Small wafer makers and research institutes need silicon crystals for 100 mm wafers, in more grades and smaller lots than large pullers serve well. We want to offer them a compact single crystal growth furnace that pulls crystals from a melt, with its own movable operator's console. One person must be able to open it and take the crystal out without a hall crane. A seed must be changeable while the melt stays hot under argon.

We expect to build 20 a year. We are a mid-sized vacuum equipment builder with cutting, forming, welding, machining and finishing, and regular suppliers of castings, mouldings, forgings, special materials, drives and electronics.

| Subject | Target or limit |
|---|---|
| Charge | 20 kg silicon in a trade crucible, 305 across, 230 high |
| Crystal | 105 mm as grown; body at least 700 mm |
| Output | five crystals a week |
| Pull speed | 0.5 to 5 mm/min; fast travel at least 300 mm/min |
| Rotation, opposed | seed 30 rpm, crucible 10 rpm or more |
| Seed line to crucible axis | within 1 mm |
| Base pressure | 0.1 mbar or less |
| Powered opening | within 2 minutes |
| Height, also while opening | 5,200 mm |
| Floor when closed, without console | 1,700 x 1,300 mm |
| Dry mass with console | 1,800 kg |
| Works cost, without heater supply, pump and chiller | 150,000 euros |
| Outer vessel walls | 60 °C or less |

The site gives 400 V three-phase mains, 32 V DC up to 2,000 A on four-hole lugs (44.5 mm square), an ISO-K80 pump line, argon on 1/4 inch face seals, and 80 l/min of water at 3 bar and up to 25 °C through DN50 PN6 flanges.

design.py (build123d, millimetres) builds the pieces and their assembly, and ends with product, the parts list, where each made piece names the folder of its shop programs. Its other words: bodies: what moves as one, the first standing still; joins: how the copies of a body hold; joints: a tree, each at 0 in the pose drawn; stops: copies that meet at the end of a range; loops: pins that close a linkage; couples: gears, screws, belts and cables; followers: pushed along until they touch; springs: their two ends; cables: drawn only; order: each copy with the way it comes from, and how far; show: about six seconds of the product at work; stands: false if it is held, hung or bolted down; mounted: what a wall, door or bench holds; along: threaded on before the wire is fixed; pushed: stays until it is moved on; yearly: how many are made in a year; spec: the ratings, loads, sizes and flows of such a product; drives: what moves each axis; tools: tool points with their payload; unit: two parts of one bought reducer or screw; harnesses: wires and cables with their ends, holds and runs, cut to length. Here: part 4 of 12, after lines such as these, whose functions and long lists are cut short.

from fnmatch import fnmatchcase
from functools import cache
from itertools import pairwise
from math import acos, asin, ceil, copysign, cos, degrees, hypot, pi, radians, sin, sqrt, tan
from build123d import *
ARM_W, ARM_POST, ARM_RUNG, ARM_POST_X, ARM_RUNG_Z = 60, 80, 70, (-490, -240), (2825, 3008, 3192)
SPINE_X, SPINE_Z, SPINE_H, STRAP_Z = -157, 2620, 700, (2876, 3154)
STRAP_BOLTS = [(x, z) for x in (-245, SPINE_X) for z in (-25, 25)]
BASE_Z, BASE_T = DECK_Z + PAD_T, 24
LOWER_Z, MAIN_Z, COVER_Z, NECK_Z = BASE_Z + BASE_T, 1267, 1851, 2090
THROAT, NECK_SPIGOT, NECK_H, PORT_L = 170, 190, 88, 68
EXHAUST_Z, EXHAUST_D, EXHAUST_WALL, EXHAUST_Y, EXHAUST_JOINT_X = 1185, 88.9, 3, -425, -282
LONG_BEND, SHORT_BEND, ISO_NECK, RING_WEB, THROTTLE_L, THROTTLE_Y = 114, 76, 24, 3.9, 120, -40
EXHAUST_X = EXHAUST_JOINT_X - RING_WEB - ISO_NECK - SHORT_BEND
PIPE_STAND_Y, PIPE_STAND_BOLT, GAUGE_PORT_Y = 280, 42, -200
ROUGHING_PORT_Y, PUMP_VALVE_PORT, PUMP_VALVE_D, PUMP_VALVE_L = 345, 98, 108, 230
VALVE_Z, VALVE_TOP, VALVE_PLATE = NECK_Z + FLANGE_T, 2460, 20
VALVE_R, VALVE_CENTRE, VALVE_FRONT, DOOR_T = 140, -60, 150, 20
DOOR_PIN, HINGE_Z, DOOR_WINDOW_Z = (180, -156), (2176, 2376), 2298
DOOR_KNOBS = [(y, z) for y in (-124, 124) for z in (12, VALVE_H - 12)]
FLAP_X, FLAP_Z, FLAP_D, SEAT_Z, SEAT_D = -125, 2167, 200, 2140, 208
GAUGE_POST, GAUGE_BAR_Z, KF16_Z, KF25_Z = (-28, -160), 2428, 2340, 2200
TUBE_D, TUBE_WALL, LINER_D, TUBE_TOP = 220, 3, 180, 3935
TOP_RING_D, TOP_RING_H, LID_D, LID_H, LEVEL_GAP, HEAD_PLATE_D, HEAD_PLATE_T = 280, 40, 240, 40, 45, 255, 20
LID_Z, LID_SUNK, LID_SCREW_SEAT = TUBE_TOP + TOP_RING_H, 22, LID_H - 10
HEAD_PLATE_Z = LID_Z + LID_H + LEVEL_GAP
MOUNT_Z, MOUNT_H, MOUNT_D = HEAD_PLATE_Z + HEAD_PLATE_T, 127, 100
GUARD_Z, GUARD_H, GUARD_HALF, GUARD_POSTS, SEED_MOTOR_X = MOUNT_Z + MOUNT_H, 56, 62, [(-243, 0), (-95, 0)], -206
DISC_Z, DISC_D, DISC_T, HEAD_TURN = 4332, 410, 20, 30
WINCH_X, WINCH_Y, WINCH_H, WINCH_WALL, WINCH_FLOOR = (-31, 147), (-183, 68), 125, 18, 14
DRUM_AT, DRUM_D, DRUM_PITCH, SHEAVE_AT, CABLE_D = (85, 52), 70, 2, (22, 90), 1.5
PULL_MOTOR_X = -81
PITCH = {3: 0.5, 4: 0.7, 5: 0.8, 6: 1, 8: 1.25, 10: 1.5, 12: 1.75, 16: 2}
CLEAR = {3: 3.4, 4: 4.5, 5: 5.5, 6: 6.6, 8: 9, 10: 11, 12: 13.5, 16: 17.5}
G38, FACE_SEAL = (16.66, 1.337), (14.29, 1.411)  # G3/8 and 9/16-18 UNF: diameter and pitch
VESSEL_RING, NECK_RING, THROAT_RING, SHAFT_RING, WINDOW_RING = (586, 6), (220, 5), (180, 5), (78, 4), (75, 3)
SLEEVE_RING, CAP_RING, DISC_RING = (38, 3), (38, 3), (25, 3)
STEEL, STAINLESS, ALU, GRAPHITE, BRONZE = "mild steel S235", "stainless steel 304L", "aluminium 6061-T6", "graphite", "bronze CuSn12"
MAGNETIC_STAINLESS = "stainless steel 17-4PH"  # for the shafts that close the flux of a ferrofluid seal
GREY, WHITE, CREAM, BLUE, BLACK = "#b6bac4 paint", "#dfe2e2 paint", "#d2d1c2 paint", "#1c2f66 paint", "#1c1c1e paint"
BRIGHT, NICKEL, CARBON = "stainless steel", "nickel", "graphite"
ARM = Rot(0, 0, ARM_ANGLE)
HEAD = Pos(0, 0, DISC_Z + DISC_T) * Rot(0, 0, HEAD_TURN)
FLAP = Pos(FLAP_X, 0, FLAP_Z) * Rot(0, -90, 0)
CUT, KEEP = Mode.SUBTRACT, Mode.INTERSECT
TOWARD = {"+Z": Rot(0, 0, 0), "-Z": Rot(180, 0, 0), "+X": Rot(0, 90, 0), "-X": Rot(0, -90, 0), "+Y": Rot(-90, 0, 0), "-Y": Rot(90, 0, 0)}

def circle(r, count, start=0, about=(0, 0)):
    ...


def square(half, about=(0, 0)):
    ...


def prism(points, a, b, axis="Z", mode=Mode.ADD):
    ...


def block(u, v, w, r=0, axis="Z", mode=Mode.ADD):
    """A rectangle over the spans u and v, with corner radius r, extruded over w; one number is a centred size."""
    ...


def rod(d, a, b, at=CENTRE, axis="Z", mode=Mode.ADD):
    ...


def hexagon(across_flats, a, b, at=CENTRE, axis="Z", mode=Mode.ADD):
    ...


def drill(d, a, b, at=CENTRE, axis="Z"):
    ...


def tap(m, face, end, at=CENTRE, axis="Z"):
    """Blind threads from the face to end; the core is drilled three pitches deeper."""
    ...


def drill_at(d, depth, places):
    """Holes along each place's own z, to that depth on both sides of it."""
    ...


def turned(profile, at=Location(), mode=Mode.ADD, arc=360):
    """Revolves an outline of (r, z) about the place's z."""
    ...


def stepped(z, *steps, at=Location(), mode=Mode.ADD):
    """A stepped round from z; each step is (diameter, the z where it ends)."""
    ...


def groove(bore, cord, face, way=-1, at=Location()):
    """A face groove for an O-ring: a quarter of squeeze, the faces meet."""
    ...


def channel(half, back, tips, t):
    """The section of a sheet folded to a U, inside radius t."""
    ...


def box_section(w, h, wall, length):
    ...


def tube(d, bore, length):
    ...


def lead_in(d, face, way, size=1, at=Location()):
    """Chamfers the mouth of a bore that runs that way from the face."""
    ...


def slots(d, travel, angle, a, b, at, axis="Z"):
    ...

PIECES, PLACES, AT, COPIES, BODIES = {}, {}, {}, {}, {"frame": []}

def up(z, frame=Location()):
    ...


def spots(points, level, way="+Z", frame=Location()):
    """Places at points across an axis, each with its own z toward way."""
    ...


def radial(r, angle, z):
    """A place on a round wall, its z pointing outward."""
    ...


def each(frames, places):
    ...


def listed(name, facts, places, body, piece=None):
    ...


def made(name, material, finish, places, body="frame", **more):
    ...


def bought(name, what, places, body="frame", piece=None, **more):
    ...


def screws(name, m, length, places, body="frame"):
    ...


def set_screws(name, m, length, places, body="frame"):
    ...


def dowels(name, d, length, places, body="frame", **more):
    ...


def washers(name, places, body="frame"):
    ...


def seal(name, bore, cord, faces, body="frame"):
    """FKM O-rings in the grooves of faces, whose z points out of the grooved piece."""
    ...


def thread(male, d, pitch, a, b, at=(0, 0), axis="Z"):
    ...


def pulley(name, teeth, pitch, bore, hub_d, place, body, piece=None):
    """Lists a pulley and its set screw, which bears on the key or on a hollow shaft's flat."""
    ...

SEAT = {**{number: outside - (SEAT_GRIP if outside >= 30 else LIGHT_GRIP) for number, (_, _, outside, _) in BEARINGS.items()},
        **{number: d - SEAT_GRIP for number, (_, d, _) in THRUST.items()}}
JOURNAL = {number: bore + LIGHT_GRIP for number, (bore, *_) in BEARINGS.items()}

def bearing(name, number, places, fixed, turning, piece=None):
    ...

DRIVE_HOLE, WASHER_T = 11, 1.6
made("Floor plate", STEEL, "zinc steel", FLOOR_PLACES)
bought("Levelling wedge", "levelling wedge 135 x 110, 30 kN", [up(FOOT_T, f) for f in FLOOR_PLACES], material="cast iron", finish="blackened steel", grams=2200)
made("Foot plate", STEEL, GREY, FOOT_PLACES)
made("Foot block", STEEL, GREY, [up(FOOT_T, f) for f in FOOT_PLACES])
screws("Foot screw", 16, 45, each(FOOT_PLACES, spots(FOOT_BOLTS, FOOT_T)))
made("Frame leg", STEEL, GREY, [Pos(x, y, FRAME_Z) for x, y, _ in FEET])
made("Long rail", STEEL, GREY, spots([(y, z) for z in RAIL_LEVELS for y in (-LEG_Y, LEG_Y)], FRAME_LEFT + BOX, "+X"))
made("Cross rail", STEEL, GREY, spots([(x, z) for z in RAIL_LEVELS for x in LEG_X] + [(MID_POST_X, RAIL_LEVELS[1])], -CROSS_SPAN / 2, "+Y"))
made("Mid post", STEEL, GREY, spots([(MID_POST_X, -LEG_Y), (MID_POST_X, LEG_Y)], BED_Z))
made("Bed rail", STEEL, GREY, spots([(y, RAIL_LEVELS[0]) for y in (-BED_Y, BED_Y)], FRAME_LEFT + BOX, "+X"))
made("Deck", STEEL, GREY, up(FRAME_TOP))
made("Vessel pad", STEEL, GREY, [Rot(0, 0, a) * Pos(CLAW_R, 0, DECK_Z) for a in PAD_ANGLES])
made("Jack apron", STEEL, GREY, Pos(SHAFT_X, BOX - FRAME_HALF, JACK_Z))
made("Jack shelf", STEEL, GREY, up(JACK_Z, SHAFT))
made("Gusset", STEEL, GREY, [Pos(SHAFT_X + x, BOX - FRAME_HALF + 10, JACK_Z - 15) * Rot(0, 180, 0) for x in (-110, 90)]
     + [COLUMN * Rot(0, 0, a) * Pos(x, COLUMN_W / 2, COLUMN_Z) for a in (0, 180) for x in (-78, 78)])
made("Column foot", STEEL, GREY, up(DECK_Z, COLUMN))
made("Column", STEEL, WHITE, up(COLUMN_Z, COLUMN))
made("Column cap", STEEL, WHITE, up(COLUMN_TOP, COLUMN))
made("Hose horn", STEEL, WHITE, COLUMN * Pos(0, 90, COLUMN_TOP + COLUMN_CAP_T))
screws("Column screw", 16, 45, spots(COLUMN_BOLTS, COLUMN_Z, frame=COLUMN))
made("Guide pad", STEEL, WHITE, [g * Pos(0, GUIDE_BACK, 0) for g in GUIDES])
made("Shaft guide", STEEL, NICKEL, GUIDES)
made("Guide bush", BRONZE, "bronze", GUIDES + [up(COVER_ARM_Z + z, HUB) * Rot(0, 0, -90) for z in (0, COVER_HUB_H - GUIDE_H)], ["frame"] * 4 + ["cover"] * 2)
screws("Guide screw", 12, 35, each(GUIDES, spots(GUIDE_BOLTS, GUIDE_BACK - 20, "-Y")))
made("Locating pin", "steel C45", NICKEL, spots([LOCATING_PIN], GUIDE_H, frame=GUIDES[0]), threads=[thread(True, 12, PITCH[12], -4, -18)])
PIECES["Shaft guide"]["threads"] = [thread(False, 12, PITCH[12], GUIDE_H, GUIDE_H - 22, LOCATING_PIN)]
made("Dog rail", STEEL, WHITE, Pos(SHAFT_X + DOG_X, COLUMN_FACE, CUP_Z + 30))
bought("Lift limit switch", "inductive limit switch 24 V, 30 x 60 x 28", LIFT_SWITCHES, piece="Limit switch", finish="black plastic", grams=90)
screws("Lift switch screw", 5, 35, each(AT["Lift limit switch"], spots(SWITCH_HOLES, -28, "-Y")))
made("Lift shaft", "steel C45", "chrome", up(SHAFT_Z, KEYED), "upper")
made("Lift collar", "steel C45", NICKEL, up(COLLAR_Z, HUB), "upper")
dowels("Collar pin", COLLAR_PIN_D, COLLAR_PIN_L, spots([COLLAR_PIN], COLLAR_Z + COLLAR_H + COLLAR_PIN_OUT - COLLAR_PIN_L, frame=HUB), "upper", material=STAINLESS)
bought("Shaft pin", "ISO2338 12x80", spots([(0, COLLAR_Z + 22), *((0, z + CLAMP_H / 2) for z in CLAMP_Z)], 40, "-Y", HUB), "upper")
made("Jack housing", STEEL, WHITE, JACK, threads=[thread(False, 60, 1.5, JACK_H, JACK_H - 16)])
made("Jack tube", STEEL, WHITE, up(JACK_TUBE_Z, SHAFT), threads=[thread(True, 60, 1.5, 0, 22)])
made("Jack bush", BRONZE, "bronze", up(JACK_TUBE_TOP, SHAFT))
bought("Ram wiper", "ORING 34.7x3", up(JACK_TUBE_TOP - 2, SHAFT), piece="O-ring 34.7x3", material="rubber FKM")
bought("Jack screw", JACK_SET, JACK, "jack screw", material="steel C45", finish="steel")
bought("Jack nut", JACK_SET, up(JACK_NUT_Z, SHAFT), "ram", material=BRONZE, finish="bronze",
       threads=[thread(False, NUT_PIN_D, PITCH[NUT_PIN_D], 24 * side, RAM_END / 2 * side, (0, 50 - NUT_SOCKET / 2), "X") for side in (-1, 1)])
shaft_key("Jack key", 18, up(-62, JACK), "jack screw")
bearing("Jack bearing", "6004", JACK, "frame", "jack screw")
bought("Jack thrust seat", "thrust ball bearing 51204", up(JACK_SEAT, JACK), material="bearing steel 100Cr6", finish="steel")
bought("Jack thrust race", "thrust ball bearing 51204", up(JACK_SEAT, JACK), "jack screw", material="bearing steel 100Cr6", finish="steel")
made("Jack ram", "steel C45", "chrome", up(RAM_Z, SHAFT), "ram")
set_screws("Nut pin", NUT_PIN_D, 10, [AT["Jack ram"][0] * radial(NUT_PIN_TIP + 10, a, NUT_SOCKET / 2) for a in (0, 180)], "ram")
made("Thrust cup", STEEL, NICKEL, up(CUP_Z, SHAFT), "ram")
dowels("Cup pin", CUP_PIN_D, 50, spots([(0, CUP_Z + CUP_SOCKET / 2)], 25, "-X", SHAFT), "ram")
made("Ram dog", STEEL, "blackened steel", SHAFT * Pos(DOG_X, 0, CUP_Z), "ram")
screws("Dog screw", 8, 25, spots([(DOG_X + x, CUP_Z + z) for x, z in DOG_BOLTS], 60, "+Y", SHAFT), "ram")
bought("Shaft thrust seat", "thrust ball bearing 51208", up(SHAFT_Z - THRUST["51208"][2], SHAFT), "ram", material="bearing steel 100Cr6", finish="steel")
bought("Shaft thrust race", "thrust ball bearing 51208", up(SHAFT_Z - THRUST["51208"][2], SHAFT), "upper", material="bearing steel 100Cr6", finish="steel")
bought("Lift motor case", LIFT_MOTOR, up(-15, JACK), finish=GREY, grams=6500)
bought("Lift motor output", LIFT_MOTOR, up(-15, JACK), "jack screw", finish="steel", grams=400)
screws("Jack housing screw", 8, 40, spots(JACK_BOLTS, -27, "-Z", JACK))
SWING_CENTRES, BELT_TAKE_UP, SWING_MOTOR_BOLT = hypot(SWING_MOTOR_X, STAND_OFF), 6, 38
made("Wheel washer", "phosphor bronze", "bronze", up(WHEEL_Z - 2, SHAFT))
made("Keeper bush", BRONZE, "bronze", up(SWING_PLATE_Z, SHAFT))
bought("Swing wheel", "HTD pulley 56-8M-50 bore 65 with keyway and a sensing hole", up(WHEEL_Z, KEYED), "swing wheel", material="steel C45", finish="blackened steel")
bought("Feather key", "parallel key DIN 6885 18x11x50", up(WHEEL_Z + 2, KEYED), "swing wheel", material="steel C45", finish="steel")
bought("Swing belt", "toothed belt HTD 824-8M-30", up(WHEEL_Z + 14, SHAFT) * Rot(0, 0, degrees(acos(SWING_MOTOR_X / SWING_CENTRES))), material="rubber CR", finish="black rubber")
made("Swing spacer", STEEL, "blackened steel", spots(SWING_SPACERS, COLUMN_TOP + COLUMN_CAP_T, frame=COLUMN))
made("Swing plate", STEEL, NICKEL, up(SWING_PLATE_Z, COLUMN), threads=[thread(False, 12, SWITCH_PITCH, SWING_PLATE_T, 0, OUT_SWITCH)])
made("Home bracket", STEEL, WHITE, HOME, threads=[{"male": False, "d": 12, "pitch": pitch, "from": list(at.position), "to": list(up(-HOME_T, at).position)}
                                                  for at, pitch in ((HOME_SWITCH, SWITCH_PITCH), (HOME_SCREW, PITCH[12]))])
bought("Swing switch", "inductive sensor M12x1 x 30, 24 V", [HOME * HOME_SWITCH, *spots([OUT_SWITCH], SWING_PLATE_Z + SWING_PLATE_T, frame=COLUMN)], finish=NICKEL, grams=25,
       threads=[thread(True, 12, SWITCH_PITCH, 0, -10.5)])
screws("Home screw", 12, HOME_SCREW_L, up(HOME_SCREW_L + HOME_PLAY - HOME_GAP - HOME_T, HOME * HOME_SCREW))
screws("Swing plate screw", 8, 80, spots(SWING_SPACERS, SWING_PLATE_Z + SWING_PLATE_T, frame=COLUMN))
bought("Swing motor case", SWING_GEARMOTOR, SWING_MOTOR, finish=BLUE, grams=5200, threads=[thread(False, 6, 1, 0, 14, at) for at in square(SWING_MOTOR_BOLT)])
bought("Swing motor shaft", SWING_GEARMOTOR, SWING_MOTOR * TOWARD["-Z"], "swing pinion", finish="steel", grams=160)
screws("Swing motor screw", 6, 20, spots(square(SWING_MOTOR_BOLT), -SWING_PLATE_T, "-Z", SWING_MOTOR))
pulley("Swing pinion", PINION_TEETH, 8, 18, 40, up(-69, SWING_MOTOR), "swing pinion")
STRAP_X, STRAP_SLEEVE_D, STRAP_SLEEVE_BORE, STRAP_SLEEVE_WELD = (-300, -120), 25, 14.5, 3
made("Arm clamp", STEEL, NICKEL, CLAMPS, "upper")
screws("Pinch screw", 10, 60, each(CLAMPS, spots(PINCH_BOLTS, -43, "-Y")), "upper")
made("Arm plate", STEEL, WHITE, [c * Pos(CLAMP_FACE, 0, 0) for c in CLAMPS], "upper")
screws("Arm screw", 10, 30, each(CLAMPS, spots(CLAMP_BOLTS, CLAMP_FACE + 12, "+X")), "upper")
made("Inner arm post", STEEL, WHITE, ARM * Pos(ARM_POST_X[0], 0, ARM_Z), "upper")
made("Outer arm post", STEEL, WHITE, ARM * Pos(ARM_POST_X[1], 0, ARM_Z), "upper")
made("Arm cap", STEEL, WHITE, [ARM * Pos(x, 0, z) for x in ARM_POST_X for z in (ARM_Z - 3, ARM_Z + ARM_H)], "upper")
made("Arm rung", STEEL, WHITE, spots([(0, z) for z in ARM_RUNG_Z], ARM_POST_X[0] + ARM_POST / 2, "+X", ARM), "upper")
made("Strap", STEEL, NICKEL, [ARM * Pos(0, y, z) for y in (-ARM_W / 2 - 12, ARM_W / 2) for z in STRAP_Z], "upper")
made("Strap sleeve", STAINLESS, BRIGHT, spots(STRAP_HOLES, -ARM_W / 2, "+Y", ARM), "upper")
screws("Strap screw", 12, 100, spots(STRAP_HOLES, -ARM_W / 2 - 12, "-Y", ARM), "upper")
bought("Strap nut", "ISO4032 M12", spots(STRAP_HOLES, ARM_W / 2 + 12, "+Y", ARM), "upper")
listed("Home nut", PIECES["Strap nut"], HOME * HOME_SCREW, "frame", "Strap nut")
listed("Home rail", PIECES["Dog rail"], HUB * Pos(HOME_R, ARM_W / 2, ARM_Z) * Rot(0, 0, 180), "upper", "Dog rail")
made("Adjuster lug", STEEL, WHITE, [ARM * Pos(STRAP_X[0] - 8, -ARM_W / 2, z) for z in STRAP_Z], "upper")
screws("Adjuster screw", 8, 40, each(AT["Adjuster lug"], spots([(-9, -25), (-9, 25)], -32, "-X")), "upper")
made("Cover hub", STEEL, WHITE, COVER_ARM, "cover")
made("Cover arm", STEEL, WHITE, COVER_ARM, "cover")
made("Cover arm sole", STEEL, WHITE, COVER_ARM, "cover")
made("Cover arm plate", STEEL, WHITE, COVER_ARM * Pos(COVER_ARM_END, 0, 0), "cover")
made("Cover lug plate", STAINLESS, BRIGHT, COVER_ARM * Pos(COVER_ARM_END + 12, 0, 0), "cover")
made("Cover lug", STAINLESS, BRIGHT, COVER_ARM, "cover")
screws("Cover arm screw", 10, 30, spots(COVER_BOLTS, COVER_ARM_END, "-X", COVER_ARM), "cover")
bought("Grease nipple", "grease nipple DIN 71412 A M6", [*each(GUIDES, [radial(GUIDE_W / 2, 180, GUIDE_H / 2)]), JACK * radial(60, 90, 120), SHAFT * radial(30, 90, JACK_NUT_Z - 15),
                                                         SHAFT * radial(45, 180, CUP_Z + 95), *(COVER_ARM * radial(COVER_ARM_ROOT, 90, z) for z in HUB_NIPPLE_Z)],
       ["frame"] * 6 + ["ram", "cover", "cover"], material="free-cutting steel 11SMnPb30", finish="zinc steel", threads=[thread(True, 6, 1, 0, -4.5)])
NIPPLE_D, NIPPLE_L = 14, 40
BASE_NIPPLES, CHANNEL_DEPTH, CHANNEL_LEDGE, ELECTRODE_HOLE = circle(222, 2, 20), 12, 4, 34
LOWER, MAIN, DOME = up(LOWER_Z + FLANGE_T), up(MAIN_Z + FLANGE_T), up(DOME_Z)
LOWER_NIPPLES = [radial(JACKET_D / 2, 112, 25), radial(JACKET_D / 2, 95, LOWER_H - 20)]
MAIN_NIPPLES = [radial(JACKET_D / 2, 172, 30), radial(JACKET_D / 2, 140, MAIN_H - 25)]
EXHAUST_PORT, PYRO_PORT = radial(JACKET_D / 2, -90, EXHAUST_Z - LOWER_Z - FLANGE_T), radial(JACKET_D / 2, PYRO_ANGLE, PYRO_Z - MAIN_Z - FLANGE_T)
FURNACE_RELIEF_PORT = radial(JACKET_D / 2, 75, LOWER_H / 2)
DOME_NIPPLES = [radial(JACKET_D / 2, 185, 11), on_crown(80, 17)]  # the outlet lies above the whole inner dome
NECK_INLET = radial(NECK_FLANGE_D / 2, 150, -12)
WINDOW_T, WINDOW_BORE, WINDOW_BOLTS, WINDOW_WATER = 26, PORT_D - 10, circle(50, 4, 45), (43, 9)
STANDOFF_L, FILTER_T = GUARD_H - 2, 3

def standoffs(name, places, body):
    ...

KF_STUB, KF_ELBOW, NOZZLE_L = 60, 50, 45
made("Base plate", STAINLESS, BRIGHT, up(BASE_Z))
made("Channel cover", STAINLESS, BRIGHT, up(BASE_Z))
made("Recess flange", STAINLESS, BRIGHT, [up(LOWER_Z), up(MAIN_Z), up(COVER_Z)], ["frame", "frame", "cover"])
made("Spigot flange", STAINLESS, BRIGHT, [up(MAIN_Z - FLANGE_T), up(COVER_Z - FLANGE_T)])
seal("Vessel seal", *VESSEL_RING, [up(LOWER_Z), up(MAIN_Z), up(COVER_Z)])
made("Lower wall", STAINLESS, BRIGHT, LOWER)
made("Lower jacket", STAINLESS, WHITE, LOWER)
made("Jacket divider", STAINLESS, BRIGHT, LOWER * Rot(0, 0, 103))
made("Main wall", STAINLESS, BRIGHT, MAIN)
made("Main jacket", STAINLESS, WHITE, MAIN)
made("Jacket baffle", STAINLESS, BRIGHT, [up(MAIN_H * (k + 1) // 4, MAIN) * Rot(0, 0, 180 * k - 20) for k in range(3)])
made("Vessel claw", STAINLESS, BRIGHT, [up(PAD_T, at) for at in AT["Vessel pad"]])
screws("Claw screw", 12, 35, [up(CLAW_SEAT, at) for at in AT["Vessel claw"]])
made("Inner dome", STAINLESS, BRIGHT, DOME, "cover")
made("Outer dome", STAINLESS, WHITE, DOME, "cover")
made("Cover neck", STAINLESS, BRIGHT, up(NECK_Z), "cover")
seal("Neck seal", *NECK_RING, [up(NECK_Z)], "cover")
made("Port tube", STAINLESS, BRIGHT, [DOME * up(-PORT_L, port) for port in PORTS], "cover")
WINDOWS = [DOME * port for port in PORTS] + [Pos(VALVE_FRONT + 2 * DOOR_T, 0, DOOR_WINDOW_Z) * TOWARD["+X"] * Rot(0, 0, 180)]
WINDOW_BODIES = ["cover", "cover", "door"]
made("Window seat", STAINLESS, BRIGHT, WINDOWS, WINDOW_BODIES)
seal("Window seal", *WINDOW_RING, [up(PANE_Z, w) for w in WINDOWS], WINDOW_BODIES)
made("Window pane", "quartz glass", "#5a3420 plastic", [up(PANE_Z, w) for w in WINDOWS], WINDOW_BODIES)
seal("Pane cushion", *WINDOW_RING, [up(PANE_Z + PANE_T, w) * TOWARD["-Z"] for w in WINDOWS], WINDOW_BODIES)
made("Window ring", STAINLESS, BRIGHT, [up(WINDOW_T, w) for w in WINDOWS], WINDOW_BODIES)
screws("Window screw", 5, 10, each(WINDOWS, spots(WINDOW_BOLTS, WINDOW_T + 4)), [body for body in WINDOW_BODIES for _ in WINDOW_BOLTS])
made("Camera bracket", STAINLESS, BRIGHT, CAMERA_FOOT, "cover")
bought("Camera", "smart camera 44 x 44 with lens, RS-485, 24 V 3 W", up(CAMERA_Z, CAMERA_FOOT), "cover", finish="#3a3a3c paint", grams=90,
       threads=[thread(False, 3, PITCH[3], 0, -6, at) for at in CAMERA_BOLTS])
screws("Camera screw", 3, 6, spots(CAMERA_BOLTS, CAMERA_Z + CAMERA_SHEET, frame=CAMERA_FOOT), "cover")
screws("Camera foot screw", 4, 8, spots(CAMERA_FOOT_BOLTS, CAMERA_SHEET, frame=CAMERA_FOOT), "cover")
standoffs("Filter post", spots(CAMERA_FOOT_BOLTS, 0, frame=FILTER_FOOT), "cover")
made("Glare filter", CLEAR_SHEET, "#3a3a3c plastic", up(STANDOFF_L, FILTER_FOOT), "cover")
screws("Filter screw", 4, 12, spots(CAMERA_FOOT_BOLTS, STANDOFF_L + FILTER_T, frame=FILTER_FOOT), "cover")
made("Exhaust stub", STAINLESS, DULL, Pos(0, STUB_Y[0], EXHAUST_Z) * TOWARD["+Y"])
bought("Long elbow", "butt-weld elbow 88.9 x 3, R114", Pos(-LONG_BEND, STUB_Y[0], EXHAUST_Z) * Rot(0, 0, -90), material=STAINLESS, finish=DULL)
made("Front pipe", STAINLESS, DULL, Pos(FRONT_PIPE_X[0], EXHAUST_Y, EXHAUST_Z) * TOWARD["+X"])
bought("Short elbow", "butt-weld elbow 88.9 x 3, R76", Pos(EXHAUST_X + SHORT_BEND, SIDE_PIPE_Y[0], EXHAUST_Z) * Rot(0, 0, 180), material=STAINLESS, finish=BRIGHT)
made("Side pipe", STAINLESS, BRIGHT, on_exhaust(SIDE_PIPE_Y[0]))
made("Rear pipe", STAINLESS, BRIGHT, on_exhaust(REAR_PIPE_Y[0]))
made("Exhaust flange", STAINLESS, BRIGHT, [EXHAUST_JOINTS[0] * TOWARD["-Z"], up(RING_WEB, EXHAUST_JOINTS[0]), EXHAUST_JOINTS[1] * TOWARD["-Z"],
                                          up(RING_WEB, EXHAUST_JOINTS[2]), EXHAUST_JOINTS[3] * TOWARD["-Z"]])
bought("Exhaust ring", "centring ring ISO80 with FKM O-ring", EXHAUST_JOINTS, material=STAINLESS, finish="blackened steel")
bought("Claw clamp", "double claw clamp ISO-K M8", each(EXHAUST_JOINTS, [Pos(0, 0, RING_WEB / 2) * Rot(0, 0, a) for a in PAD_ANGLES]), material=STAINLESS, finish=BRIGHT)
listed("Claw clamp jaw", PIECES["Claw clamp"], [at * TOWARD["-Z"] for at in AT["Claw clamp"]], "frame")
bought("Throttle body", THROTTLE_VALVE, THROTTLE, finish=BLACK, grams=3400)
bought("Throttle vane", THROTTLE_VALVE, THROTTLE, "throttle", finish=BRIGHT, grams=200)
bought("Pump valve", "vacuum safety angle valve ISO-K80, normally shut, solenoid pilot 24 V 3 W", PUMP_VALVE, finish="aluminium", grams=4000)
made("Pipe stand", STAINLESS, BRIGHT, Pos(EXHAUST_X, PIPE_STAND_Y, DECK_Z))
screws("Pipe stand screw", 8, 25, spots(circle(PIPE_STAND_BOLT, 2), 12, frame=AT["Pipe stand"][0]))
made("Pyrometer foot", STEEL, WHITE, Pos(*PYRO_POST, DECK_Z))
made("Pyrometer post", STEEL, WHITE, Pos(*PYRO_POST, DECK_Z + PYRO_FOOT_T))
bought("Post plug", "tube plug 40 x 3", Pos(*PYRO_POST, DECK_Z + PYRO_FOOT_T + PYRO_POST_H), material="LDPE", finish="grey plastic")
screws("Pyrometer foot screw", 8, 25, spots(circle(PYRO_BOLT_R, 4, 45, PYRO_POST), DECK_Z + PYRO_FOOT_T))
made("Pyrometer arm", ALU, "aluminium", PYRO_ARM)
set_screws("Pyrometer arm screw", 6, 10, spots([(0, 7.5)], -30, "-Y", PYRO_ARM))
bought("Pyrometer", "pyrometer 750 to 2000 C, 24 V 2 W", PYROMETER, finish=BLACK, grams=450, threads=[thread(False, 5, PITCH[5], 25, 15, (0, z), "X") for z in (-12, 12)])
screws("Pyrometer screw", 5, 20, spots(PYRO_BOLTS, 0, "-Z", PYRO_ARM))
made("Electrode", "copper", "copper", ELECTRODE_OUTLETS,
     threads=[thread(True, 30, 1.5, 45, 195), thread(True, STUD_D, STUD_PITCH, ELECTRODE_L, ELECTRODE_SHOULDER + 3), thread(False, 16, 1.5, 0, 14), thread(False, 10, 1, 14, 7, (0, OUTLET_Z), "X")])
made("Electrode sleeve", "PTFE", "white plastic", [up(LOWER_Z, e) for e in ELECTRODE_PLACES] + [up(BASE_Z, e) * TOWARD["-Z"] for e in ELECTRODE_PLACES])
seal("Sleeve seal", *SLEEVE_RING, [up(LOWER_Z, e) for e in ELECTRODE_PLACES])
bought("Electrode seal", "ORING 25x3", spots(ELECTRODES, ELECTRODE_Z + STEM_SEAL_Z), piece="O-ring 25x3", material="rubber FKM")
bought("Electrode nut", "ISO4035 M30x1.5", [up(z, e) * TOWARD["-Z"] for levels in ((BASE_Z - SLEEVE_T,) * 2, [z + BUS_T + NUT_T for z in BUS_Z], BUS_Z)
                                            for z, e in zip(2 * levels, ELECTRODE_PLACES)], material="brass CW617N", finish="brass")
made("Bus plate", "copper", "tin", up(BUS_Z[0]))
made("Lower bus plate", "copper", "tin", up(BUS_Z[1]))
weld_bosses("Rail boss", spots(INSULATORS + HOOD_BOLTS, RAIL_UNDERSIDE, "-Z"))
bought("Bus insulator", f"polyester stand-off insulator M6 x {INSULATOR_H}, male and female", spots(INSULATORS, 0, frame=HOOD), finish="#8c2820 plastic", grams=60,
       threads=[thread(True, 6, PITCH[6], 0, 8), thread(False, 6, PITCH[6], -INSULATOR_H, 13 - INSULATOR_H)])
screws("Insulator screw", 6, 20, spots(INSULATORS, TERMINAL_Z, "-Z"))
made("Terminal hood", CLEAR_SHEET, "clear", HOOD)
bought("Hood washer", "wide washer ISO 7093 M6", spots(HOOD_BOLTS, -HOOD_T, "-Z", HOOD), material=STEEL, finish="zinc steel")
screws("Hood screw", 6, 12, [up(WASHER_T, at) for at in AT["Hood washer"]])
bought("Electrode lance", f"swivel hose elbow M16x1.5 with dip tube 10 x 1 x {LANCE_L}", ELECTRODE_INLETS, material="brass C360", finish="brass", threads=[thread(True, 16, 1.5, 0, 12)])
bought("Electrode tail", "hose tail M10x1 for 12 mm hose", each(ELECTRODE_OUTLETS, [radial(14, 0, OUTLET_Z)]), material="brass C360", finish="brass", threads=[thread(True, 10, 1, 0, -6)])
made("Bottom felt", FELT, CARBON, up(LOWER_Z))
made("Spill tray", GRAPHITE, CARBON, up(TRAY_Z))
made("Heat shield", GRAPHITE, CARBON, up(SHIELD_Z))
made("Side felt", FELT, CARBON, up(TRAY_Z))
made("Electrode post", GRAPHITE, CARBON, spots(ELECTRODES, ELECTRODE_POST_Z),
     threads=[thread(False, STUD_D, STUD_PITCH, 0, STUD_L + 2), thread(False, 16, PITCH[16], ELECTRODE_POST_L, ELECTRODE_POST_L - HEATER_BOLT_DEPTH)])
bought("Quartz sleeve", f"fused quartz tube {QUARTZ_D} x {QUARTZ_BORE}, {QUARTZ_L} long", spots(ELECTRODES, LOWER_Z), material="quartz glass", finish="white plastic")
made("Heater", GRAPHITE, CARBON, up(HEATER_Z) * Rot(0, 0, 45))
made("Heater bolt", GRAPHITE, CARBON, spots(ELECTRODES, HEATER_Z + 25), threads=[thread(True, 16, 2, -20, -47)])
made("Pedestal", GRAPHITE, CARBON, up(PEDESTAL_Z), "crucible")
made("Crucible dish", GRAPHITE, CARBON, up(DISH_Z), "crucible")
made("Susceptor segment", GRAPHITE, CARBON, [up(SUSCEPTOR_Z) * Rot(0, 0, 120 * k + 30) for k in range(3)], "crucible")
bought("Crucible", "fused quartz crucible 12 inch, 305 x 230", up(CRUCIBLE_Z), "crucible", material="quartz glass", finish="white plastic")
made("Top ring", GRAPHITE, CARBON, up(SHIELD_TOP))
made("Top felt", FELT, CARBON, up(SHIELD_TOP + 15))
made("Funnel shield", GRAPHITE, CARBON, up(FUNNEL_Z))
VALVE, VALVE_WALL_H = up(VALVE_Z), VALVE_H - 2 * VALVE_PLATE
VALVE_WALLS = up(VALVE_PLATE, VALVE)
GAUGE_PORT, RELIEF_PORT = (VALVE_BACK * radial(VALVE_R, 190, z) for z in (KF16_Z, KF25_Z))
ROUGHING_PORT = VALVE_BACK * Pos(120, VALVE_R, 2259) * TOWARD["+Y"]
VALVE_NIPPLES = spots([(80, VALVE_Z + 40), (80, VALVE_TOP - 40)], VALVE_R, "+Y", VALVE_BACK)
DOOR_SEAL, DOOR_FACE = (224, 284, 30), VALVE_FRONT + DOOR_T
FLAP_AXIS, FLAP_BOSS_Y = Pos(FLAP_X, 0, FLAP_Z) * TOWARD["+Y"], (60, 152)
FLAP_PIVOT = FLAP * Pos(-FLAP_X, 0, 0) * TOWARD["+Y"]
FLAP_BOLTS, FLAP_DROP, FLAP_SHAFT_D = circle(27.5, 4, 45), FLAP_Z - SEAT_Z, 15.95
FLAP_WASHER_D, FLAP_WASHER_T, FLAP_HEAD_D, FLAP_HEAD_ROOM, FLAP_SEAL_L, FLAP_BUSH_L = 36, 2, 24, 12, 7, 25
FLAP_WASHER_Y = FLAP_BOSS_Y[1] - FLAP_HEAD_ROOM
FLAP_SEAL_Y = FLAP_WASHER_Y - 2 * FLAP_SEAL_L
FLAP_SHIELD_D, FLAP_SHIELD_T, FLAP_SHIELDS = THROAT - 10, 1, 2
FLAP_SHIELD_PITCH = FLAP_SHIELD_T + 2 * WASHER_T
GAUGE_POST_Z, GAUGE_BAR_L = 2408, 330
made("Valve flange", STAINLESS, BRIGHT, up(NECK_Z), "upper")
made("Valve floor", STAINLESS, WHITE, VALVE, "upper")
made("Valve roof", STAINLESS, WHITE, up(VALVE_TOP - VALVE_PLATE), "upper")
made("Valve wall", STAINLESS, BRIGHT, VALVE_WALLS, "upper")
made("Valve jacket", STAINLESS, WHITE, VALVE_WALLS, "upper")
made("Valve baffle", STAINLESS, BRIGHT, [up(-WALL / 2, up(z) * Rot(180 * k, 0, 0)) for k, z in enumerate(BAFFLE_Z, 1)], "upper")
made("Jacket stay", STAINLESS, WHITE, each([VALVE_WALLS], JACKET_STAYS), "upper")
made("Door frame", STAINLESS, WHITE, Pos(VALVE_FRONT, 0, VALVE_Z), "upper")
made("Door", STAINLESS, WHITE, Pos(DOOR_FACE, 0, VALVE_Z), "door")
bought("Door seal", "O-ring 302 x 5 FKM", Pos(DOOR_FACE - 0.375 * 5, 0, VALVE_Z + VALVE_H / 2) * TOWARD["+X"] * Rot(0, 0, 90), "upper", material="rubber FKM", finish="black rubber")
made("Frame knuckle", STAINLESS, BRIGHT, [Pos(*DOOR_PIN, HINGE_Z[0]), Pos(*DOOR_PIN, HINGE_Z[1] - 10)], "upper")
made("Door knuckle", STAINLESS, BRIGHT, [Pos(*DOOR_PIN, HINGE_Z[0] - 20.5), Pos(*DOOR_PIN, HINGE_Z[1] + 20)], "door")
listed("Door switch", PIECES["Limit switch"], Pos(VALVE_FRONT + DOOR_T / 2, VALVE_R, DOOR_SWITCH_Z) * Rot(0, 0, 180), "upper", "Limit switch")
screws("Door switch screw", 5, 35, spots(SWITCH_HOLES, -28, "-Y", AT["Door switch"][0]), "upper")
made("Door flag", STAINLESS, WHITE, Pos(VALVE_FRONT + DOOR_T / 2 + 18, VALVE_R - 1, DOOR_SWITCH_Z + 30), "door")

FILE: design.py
dowels("Hinge pin", 10, 50, [Pos(*DOOR_PIN, HINGE_Z[0] - 20), Pos(*DOOR_PIN, HINGE_Z[1] - 10)], "upper")
KNOBS = [f"door knob {k + 1}" for k in range(len(DOOR_KNOBS))]
bought("Door knob", "star knob 28 with stud M8x30", spots(DOOR_KNOBS, DOOR_FACE + DOOR_T, "+X", VALVE), KNOBS, finish="black plastic", grams=25, threads=[thread(True, 8, PITCH[8], 0, -30)])
seal("Seat seal", *THROAT_RING, [up(SEAT_Z)], "upper")
made("Flap", STAINLESS, BRIGHT, FLAP * Pos(-FLAP_X, 0, -FLAP_DROP), "flap disc")
made("Flap shield", STAINLESS, BRIGHT, [up(-FLAP_SHIELD_PITCH * (k + 1), AT["Flap"][0]) for k in range(FLAP_SHIELDS)], "flap disc")
washers("Shield spacer", [up(FLAP_SHIELD_T + k * WASHER_T, at) for at in AT["Flap shield"] for k in (1, 0)], "flap disc")
screws("Shield screw", 8, 20, AT["Flap shield"][-1] * TOWARD["-Z"], "flap disc")

made("Flap arm", STAINLESS, BRIGHT, FLAP, "flap")
dowels("Flap pin", 5, 30, [up(15, FLAP) * TOWARD["-Z"], up(-15, FLAP_PIVOT)], ["flap", "flap disc"], material=STAINLESS)
made("Flap shaft", STAINLESS, BRIGHT, FLAP_AXIS, "flap")
made("Flap boss", STAINLESS, BRIGHT, FLAP_AXIS, "upper")
bought("Flap bush", "dry bronze bush 16 x 22 x 25", [up(y, FLAP_AXIS) for y in (FLAP_BOSS_Y[0], FLAP_SEAL_Y - FLAP_BUSH_L)], "upper", material=BRONZE, finish="bronze")
bought("Flap shaft seal", "shaft seal 16 x 30 x 7 FKM", [up(FLAP_SEAL_Y + k * FLAP_SEAL_L, FLAP_AXIS) for k in range(2)], "upper", material="rubber FKM", finish="black rubber")
made("Flap washer", "phosphor bronze", "bronze", up(FLAP_WASHER_Y, FLAP_AXIS), "upper")
FLAP_MOTOR = "planetary geared motor 24 V 15 W, 5 rpm, 12 N m, with brake and end switches"
bought("Flap motor case", FLAP_MOTOR, up(FLAP_BOSS_Y[1], FLAP_AXIS), "upper", finish=BLACK, grams=850)
bought("Flap motor shaft", FLAP_MOTOR, up(FLAP_BOSS_Y[1], FLAP_AXIS), "flap", finish="steel", grams=20)
screws("Flap motor screw", 4, 16, spots(FLAP_BOLTS, FLAP_BOSS_Y[1] + 6, frame=FLAP_AXIS), "upper")
made("Gauge post", STAINLESS, BRIGHT, Pos(*GAUGE_POST, GAUGE_POST_Z), "upper")
made("Gauge bar", "steel C45", "blackened steel", Pos(GAUGE_POST[0] + 72, GAUGE_POST[1], GAUGE_BAR_Z) * TOWARD["-X"], "upper")
screws("Gauge post screw", 8, 25, spots([(GAUGE_POST[0], VALVE_TOP - VALVE_PLATE / 2)], GAUGE_POST[1] + 1, "-Y"), "upper")
set_screws("Gauge bar screw", 6, 10, spots([GAUGE_POST], GAUGE_BAR_Z - 18, "-Z"), "upper")

# KF ports, each face's z pointing outward: pyrometer, process gauge, the receiving chamber's relief valve, both ends of the roughing line
# and the furnace's relief valve; and the receiving chamber's gauge
PIPE_PORTS = [Pos(EXHAUST_X, y, EXHAUST_Z + 38 + KF_STUB) * Rot(0, 0, 180) for y in (GAUGE_PORT_Y, ROUGHING_PORT_Y)]
KF25_FACES = [MAIN * up(KF_STUB - 26, PYRO_PORT), PIPE_PORTS[0], *(VALVE_WALLS * up(KF_STUB - 22, port) for port in (RELIEF_PORT, ROUGHING_PORT)), PIPE_PORTS[1],
              LOWER * up(KF_STUB - 26, FURNACE_RELIEF_PORT)]
ROUGHING_VALVE, KF16_FACE = up(RING_WEB, PIPE_PORTS[1]), VALVE_WALLS * up(KF_STUB - 36, GAUGE_PORT)
KF25_JOINTS, KF25_BODIES = KF25_FACES + [ROUGHING_VALVE * radial(KF_ELBOW, 0, KF_ELBOW)], ["frame", "frame", "upper", "upper", "frame", "frame", "frame"]
made("KF25 stub", STAINLESS, BRIGHT, [face * TOWARD["-Z"] for face in KF25_FACES], KF25_BODIES)
bought("KF25 ring", "centring ring KF25 with FKM O-ring", KF25_JOINTS, KF25_BODIES, material=STAINLESS, finish="blackened steel")
bought("KF25 clamp", "hinged clamp KF25", [up(RING_WEB / 2, face) for face in KF25_JOINTS], KF25_BODIES, material=ALU, finish="#3a3a3c paint")
listed("KF25 clamp jaw", PIECES["KF25 clamp"], AT["KF25 clamp"], KF25_BODIES)
made("KF16 stub", STAINLESS, BRIGHT, KF16_FACE * TOWARD["-Z"], "upper")
bought("KF16 ring", "centring ring KF16 with FKM O-ring", KF16_FACE, "upper", material=STAINLESS, finish="blackened steel")
bought("KF16 clamp", "hinged clamp KF16", up(RING_WEB / 2, KF16_FACE), "upper", material=ALU, finish="#3a3a3c paint")
listed("KF16 clamp jaw", PIECES["KF16 clamp"], AT["KF16 clamp"], "upper")
bought("Pyrometer window", "quartz viewport KF25", up(RING_WEB, KF25_FACES[0]), finish=BRIGHT, grams=70)
bought("Process gauge", "capacitance gauge KF25, 133 mbar, 24 V 1 W", up(RING_WEB, KF25_FACES[1]), finish="aluminium", grams=260)
# A relief valve on each side of the flap; 140 mbar would lift the cover
bought("Relief valve", "stainless spring relief valve KF25, 35 mbar", [up(RING_WEB, face) for face in KF25_FACES[2::3]], KF25_BODIES[2::3], finish="blackened steel", grams=140)
# With the flap shut, the receiving chamber is pumped through a hose to the pump's side of the throttle, until both sides of the flap are equal
bought("Hose nozzle", "KF25 nozzle for 12 mm hose", [up(RING_WEB, face) for face in KF25_JOINTS[3::3]], KF25_BODIES[3::3], material=STAINLESS, finish=BRIGHT)
bought("Roughing valve", "solenoid angle valve KF25, normally shut, 24 V 5 W", ROUGHING_VALVE, finish="aluminium", grams=900)
bought("Chamber gauge", "Pirani gauge KF16, 24 V 1 W", up(RING_WEB, KF16_FACE), "upper", finish=BLACK, grams=110)


# ---------------------------------------------------------------- receiving chamber, and the levelling mount on top of it
TUBE_H = TUBE_TOP - VALVE_TOP
TUBE_NIPPLES = [radial(TUBE_D / 2, 125, z) for z in (35, TUBE_H - 35)]
LID_BOLTS, PULL_BOLTS, PUSH_BOLTS, MOUNT_BOLTS = circle(108, 6, 0), circle(108, 4, 45), circle(108, 6, 30), circle(61, 6, 30)
RING_SCREWS = [radial(TOP_RING_D / 2 - 2, 45 * k + 25, TOP_RING_H - 16) for k in range(8)]
STAND_BOLTS = [(-92, -22), (-92, 22)]
DUCTS = {"Upper duct": (STRAP_Z[1] + 52, 110), "Lower duct": (SPINE_Z + 2, 200)}
DUCT_X, ARGON_INLET = SPINE_X + 16, radial(LID_D / 2, 150, 22)


def make_receiving_tube():
    with BuildPart() as p:
        tube(LINER_D, THROAT, TUBE_H + VALVE_PLATE)
    return p.part


def make_receiving_jacket():
    with BuildPart() as p:
        tube(TUBE_D, TUBE_D - 2 * TUBE_WALL, TUBE_H)
        drill_at(NIPPLE_D, 8, TUBE_NIPPLES)
    return p.part


def make_top_flange():
    """Its radial screws centre the lid, and with it the cable, over the crucible."""
    with BuildPart() as p:
        tube(TOP_RING_D, THROAT, TOP_RING_H)
        drill(LID_D + 4, TOP_RING_H - LID_SUNK, TOP_RING_H)
        groove(*THROAT_RING, TOP_RING_H - LID_SUNK)
        tap(8, TOP_RING_H - LID_SUNK, TOP_RING_H - LID_SUNK - 10, LID_BOLTS)
        drill_at(8, 18, RING_SCREWS)
    return p.part


def make_chamber_lid():
    with BuildPart() as p:
        rod(LID_D, -LID_SUNK, LID_H)
        drill(60, -LID_SUNK, LID_H)
        drill(11, -LID_SUNK, LID_H, LID_BOLTS)
        drill(19, LID_SCREW_SEAT - WASHER_T, LID_H, LID_BOLTS)
        tap(10, LID_H, LID_H - 24, PULL_BOLTS)
        drill(8.5, -LID_SUNK, LID_H, PULL_BOLTS)
        drill_at(10, 92, [ARGON_INLET])
    return p.part


def face_seal(z=0, way=1):
    """Face seal 1/4 male, its bead 30 from z."""
    at = up(z) * TOWARD["+Z" if way > 0 else "-Z"]
    stepped(-6, (10, 14), (FACE_SEAL[0], 25.2), (12.2, 29.6), at=at)
    hexagon(15.9, z + 7 * way, z + 14.3 * way)
    with Locations(up(29.4, at)):
        Torus(7.85 / 2, 0.6)
    drill(4.6, z - 40 * way, z + 30 * way)


def make_argon_fitting():
    with BuildPart() as p:
        face_seal()
    return p.part


def make_argon_hose_end():
    """Face seal 1/4 female with its gasket, and the gland that the metal hose is welded to."""
    with BuildPart() as p:
        hexagon(19.05, 17.3, 37.9)
        rod(8, 37.9, 58)
        stepped(17.3, (FACE_SEAL[0], 26), (12.4, 30), (4.6, 58), mode=CUT)
    return p.part


def make_level_bellows():
    with BuildPart() as p:
        tube(150, 110, LEVEL_GAP)
    return p.part


def make_head_plate():
    with BuildPart() as p:
        tube(HEAD_PLATE_D, 30, HEAD_PLATE_T)
        groove(*SHAFT_RING, HEAD_PLATE_T)
        drill(15, 0, HEAD_PLATE_T, LID_BOLTS)
        drill(CLEAR[10], 0, HEAD_PLATE_T, PULL_BOLTS)
        drill(10, 0, HEAD_PLATE_T, PUSH_BOLTS)
        drill(8, 0, HEAD_PLATE_T, STAND_BOLTS)
        tap(8, HEAD_PLATE_T, HEAD_PLATE_T - 11, MOUNT_BOLTS)
    return p.part


def make_spine():
    with BuildPart() as p:
        box_section(ARM_POST, ARM_W, 4, SPINE_H)
        drill(STRAP_SLEEVE_D, -ARM_W, ARM_W, [(0, s + z - SPINE_Z) for s in STRAP_Z for _, z in STRAP_BOLTS[:2]], "Y")
        drill(4, -ARM_W, 0, [(DUCT_X - SPINE_X, z - SPINE_Z + v) for z, length in DUCTS.values() for v in (20, length - 20)], "Y")
    return p.part


def make_saddle():
    with BuildPart() as p:
        block((SPINE_X + ARM_POST / 2, -90), 90, (0, 130))
        drill(TUBE_D, 0, 130)
    return p.part


def make_duct(length):
    with BuildPart() as p:
        block(30, (-25, 0), (0, length))
        block(27, (-23.5, -1.5), (0, length), mode=CUT)
        with Locations(*[(0, -20, z) for z in range(10, length, 20)]):
            Box(32, 24, 5, mode=CUT)
        drill(CLEAR[4], -2, 0, [(0, 20), (0, length - 20)], "Y")
        drill(8, -25, -2, [(0, 20), (0, length - 20)], "Y")
    return p.part


made("Receiving tube", STAINLESS, BRIGHT, up(VALVE_TOP - VALVE_PLATE), "upper")
made("Receiving jacket", STAINLESS, WHITE, up(VALVE_TOP), "upper")
made("Top flange", STAINLESS, WHITE, up(TUBE_TOP, ARM), "upper")
seal("Lid seal", *THROAT_RING, [up(LID_Z - LID_SUNK)], "upper")
set_screws("Centring screw", 8, 16, [up(TUBE_TOP, ARM) * up(-2, s) for s in RING_SCREWS], "upper")
made("Chamber lid", STAINLESS, BRIGHT, up(LID_Z, ARM), "upper")
washers("Lid washer", spots(LID_BOLTS, LID_Z + LID_SCREW_SEAT - WASHER_T, frame=ARM), "upper")
screws("Lid screw", 8, 60, spots(LID_BOLTS, LID_Z + LID_SCREW_SEAT, frame=ARM), "upper")
bought("Argon fitting", "weld fitting, face seal 1/4 male", [up(LID_Z, ARM) * ARGON_INLET, up(NECK_Z) * NECK_INLET * Rot(0, 0, 30)], ["upper", "cover"],
       material="stainless steel 316L", finish=BRIGHT, threads=[thread(True, *FACE_SEAL, 25.2, 14.3)])
bought("Argon hose end", "welded end of a 316L metal hose, face seal 1/4 female", AT["Argon fitting"], ["upper", "cover"], material="stainless steel 316L", finish=BRIGHT, threads=[thread(False, *FACE_SEAL, 17.3, 26)])
made("Level bellows", "stainless steel 316L", "steel", up(LID_Z + LID_H), "upper")
made("Head plate", STAINLESS, BRIGHT, up(HEAD_PLATE_Z, ARM), "upper")
screws("Pull screw", 10, 80, spots(PULL_BOLTS, MOUNT_Z, frame=ARM), "upper")
set_screws("Push screw", 10, 60, spots(PUSH_BOLTS, LID_Z + LID_H + 60, frame=ARM), "upper")
made("Spine", STAINLESS, WHITE, ARM * Pos(SPINE_X, 0, SPINE_Z), "upper")
made("Saddle", STAINLESS, WHITE, [up(SPINE_Z + 10, ARM), up(SPINE_Z + SPINE_H - 130, ARM)], "upper")
for duct, (duct_z, duct_l) in DUCTS.items():
    bought(duct, f"slotted cable duct 30 x 25 x {duct_l}", ARM * Pos(DUCT_X, -ARM_W / 2, duct_z), "upper", material="PVC", finish="#d8d8d4 plastic")
screws("Duct screw", 4, 8, spots([(DUCT_X, z + v) for z, length in DUCTS.values() for v in (20, length - 20)], -ARM_W / 2 - 1.5, "-Y", ARM), "upper")

# Each jacket has a nipple low for the inlet and one high for the outlet: (the copy it is welded to, its body, places)
NIPPLES = [("Channel cover-1", "frame", spots(BASE_NIPPLES, BASE_Z, "-Z")), ("Lower jacket-1", "frame", each([LOWER], LOWER_NIPPLES)),
           ("Main jacket-1", "frame", each([MAIN], MAIN_NIPPLES)), ("Outer dome-1", "cover", each([DOME], DOME_NIPPLES)),
           ("Valve jacket-1", "upper", each([VALVE_WALLS], VALVE_NIPPLES)), ("Receiving jacket-1", "upper", each([up(VALVE_TOP)], TUBE_NIPPLES)),
           *((f"Window seat-{k + 1}", WINDOW_BODIES[k], spots([WINDOW_WATER], -26, "-Y", w) + spots([WINDOW_WATER], 26, "+Y", w)) for k, w in enumerate(WINDOWS))]


# ---------------------------------------------------------------- seed rotation: hollow spindle, belt and slip ring
MOUNT, SEED_MOTOR = up(MOUNT_Z, ARM), ARM * Pos(SEED_MOTOR_X, 0, GUARD_Z - 4)
SPINDLE_BOLTS, STAND_H, STAND_SIDE = circle(42, 6, 15), 105, [(-108, 46), (-108, 90)]
BIG_TEETH, SMALL_TEETH, GEARHEAD_BOLT = 60, 30, 37
MOTOR_PULLEY = (SMALL_TEETH, 5, 15, 35)  # teeth, pitch, bore and hub


def make_bearing_mount():
    with BuildPart() as p:
        stepped(0, (140, 12), (MOUNT_D, MOUNT_H))
        stepped(0, (72, 30), (SEAT["6008"], 60), (60, MOUNT_H - 15), (SEAT["6008"], MOUNT_H), mode=CUT)
        lead_in(72, 0, 1)
        lead_in(SEAT["6008"], MOUNT_H, -1, 0.5)
        drill(CLEAR[8], 0, 12, MOUNT_BOLTS)
    return p.part

def make_seed_spindle():
    top = DISC_Z - MOUNT_Z
    with BuildPart() as p:
        stepped(2, (35, 34), (JOURNAL["6008"], MOUNT_H), (45, top - 12), (104, top))
        drill(16, 0, top)
        groove(*DISC_RING, top)
        block((21.5, 30), 30, (MOUNT_H + 2, top - 13), mode=CUT)
        drill(6, top - 12, top, SPINDLE_BOLTS)
    return p.part


def make_slip_ring_stator():
    with BuildPart() as p:
        tube(99, 60.2, 44)
        block((GUARD_POSTS[1][0] - 8, -45), 18, (0, 2))
        drill(CLEAR[4], 0, 2, GUARD_POSTS[1:])
    return p.part


def make_slip_ring_rotor():
    with BuildPart() as p:
        rod(60, 1, 54)
        drill(45, 1, 54)
        drill(5, 0, 30, [(0, 49)], "X")
    return p.part


def make_motor_stand():
    with BuildPart() as p:
        block((-122, -78), 92, (0, STAND_H), 3)
        drill(CLEAR[8], 0, STAND_H, STAND_BOLTS)
        drill(14, 45, STAND_H, STAND_BOLTS)
        for side in (-1, 1):
            tap(8, 46 * side, 28 * side, STAND_SIDE, "Y")
    return p.part


def make_motor_bracket():
    with BuildPart() as p:
        prism(channel(50, MOUNT_H, 36, 4), -146, -80, "X")  # legs short enough to clear the punch
        block((-156, -140), 80, (MOUNT_H - 4, MOUNT_H))
        block((-254, -152), 100, (MOUNT_H - 4, MOUNT_H), 4)
        drill(CLEAR[8], -50, 50, STAND_SIDE, "Y")
        drill(30, MOUNT_H - 4, MOUNT_H, [(SEED_MOTOR_X, 0)])
        slots(CLEAR[6], BELT_TAKE_UP, 0, MOUNT_H - 4, MOUNT_H, square(GEARHEAD_BOLT, (SEED_MOTOR_X, 0)))
        drill(4, MOUNT_H - 4, MOUNT_H, GUARD_POSTS)
    return p.part


def make_rotation_motor_case():
    with BuildPart() as p:
        block(90, 90, (0, 58), 6)
        turned([(0, 58), (36, 58), (36, 128), (30, 140), (0, 140)])
        drill(15.2, 0, 10)
        drill(6, 0, 16, square(GEARHEAD_BOLT))
    return p.part


def make_standoff():
    with BuildPart() as p:
        hexagon(8, 0, STANDOFF_L)
        rod(4, -4, 0)
        drill(4, STANDOFF_L - 12, STANDOFF_L)
    return p.part


def make_belt_guard():
    with BuildPart() as p:
        prism(channel(GUARD_HALF, GUARD_H, 0, 2), -250, GUARD_HALF, "X")
        prism([(-250, GUARD_H), (-258, GUARD_H, 4), (-258, 0), (-256, 0), (-256, GUARD_H - 2, 2), (-250, GUARD_H - 2)], -56, 56, "Y")
        block((-26, 100), 52, (GUARD_H - 2, GUARD_H), 25, mode=CUT)
        drill(CLEAR[4], GUARD_H - 2, GUARD_H, GUARD_POSTS)
    return p.part


SPINDLE, ROTATION_MOTOR = up(MOUNT_Z) * Rot(0, 0, HEAD_TURN), "brushless geared motor 48 V 100 W, 30:1, 100 rpm, 8 N m"
GEARHEAD_THREADS = [thread(False, 6, 1, 0, 16, at) for at in square(GEARHEAD_BOLT)]
made("Bearing mount", STAINLESS, BRIGHT, MOUNT, "upper")
seal("Mount seal", *SHAFT_RING, [MOUNT], "upper")
screws("Mount screw", 8, 20, spots(MOUNT_BOLTS, 12, frame=MOUNT), "upper")
bought("Spindle seal", "ferrofluid seal cartridge 35 x 72 x 30 with outer O-rings", MOUNT, "upper", material=STAINLESS, finish=BRIGHT)
bearing("Spindle bearing", "6008", [up(45, MOUNT), up(MOUNT_H - 15, MOUNT)], "upper", "head")
bought("Spindle nut", "lock nut KM8 M40x1.5", up(36, MOUNT), "head", "Lock nut", material="steel C45", finish="steel", threads=[thread(False, 40, 1.5, 0, 9)])
made("Seed spindle", MAGNETIC_STAINLESS, BRIGHT, SPINDLE, "head", threads=[thread(True, 40, 1.5, 34, 45)])
pulley("Spindle pulley", BIG_TEETH, 5, 45, 64, up(MOUNT_H + 2, SPINDLE), "head")
pulley("Seed motor pulley", *MOTOR_PULLEY, up(6, SEED_MOTOR), "seed motor", "Motor pulley")
bought("Seed belt", "toothed belt HTD 640-5M-15", up(MOUNT_H + 17, MOUNT) * Rot(0, 0, 180), "upper", material="rubber CR", finish="black rubber")
SLIP_RING = "through-bore slip ring 45 x 99, 18 ways, 10 A"
bought("Slip ring stator", SLIP_RING, up(GUARD_Z + GUARD_H, ARM), "upper", finish="aluminium", grams=650)
bought("Slip ring rotor", SLIP_RING, up(MOUNT_H + GUARD_H, SPINDLE), "head", finish="black plastic", grams=200, threads=[thread(False, 5, PITCH[5], 22.5, 30, (0, 49), "X")])
set_screws("Slip ring screw", 5, 8, SPINDLE * radial(29.5, 0, MOUNT_H + GUARD_H + 49), "head")
made("Motor stand", ALU, "aluminium", MOUNT, "upper")
screws("Motor stand screw", 8, 60, spots(STAND_BOLTS, 45, frame=MOUNT), "upper")
made("Motor bracket", STEEL, WHITE, MOUNT, "upper")
screws("Motor bracket screw", 8, 20, spots(STAND_SIDE, -50, "-Y", MOUNT) + spots(STAND_SIDE, 50, "+Y", MOUNT), "upper")
bought("Seed motor case", ROTATION_MOTOR, SEED_MOTOR * TOWARD["-Z"], "upper", finish="#232a3c paint", grams=2400, threads=GEARHEAD_THREADS)
bought("Seed motor shaft", ROTATION_MOTOR, SEED_MOTOR, "seed motor", finish="steel", grams=70)
screws("Seed motor screw", 6, 12, spots(square(GEARHEAD_BOLT), 4, frame=SEED_MOTOR), "upper")
standoffs("Guard standoff", spots(GUARD_POSTS, GUARD_Z, frame=ARM), "upper")
made("Belt guard", "steel DC01", WHITE, up(GUARD_Z, ARM), "upper")
screws("Guard screw", 4, 12, [ARM * Pos(*at, GUARD_Z + GUARD_H + 2 * k) for k, at in enumerate(GUARD_POSTS)], "upper")


WINCH_MID = (sum(WINCH_X) / 2, sum(WINCH_Y) / 2)
WINCH_SEAL = (WINCH_X[1] - WINCH_X[0] - 27, WINCH_Y[1] - WINCH_Y[0] - 27, 15)
WINCH_LID_BOLTS = [(x, y) for x in (WINCH_X[0] + 6, WINCH_X[1] - 6) for y in (WINCH_Y[0] + 6, WINCH_MID[1], WINCH_Y[1] - 6)]
DRUM, SHEAVE = (spots([at], 0, "+Y", HEAD)[0] for at in (DRUM_AT, SHEAVE_AT))
PULL_SHAFT = spots([(PULL_MOTOR_X, DRUM_AT[1])], 0, "+Y", HEAD)[0]
DRUM_NUT_Y, PULLEY_Y, ROPE_ANCHOR = (-60, -44), 124, (23, 16)
DRUM_NUT_BOLTS = circle(30, 2, 0, (DRUM_AT[0], sum(DRUM_NUT_Y) / 2))
PULL_MOTOR_BOLTS, WEIGHT_BOLTS = [(PULL_MOTOR_X + x, y) for x, y in ((-56, -125), (-56, -75), (-34, 30), (31, 30))], [(-40, 165), (40, 165)]
CAP_D, CAP_BOLT_R, DRUM_BORE, DISC_HOLE, DISC_HOLE_AT = 66, 28, SEAT["6002"], 40, (-168, 0)
PULL_GUARD_X, PULL_GUARD_Y, PULL_GUARD_H, PULL_GUARD_T, PULL_GUARD_FOOT, PULL_GUARD_LIP = (-112, 139), (87, 131), 107, 1.5, 21, 33
PULL_GUARD_BOLTS = [(PULL_GUARD_X[0] - 13, sum(PULL_GUARD_Y) / 2), (PULL_GUARD_X[1] + 13, sum(PULL_GUARD_Y) / 2)]
WINCH_CAPS = spots([DRUM_AT, SHEAVE_AT], WINCH_Y[0], "-Y") + spots([DRUM_AT], WINCH_Y[1], "+Y")
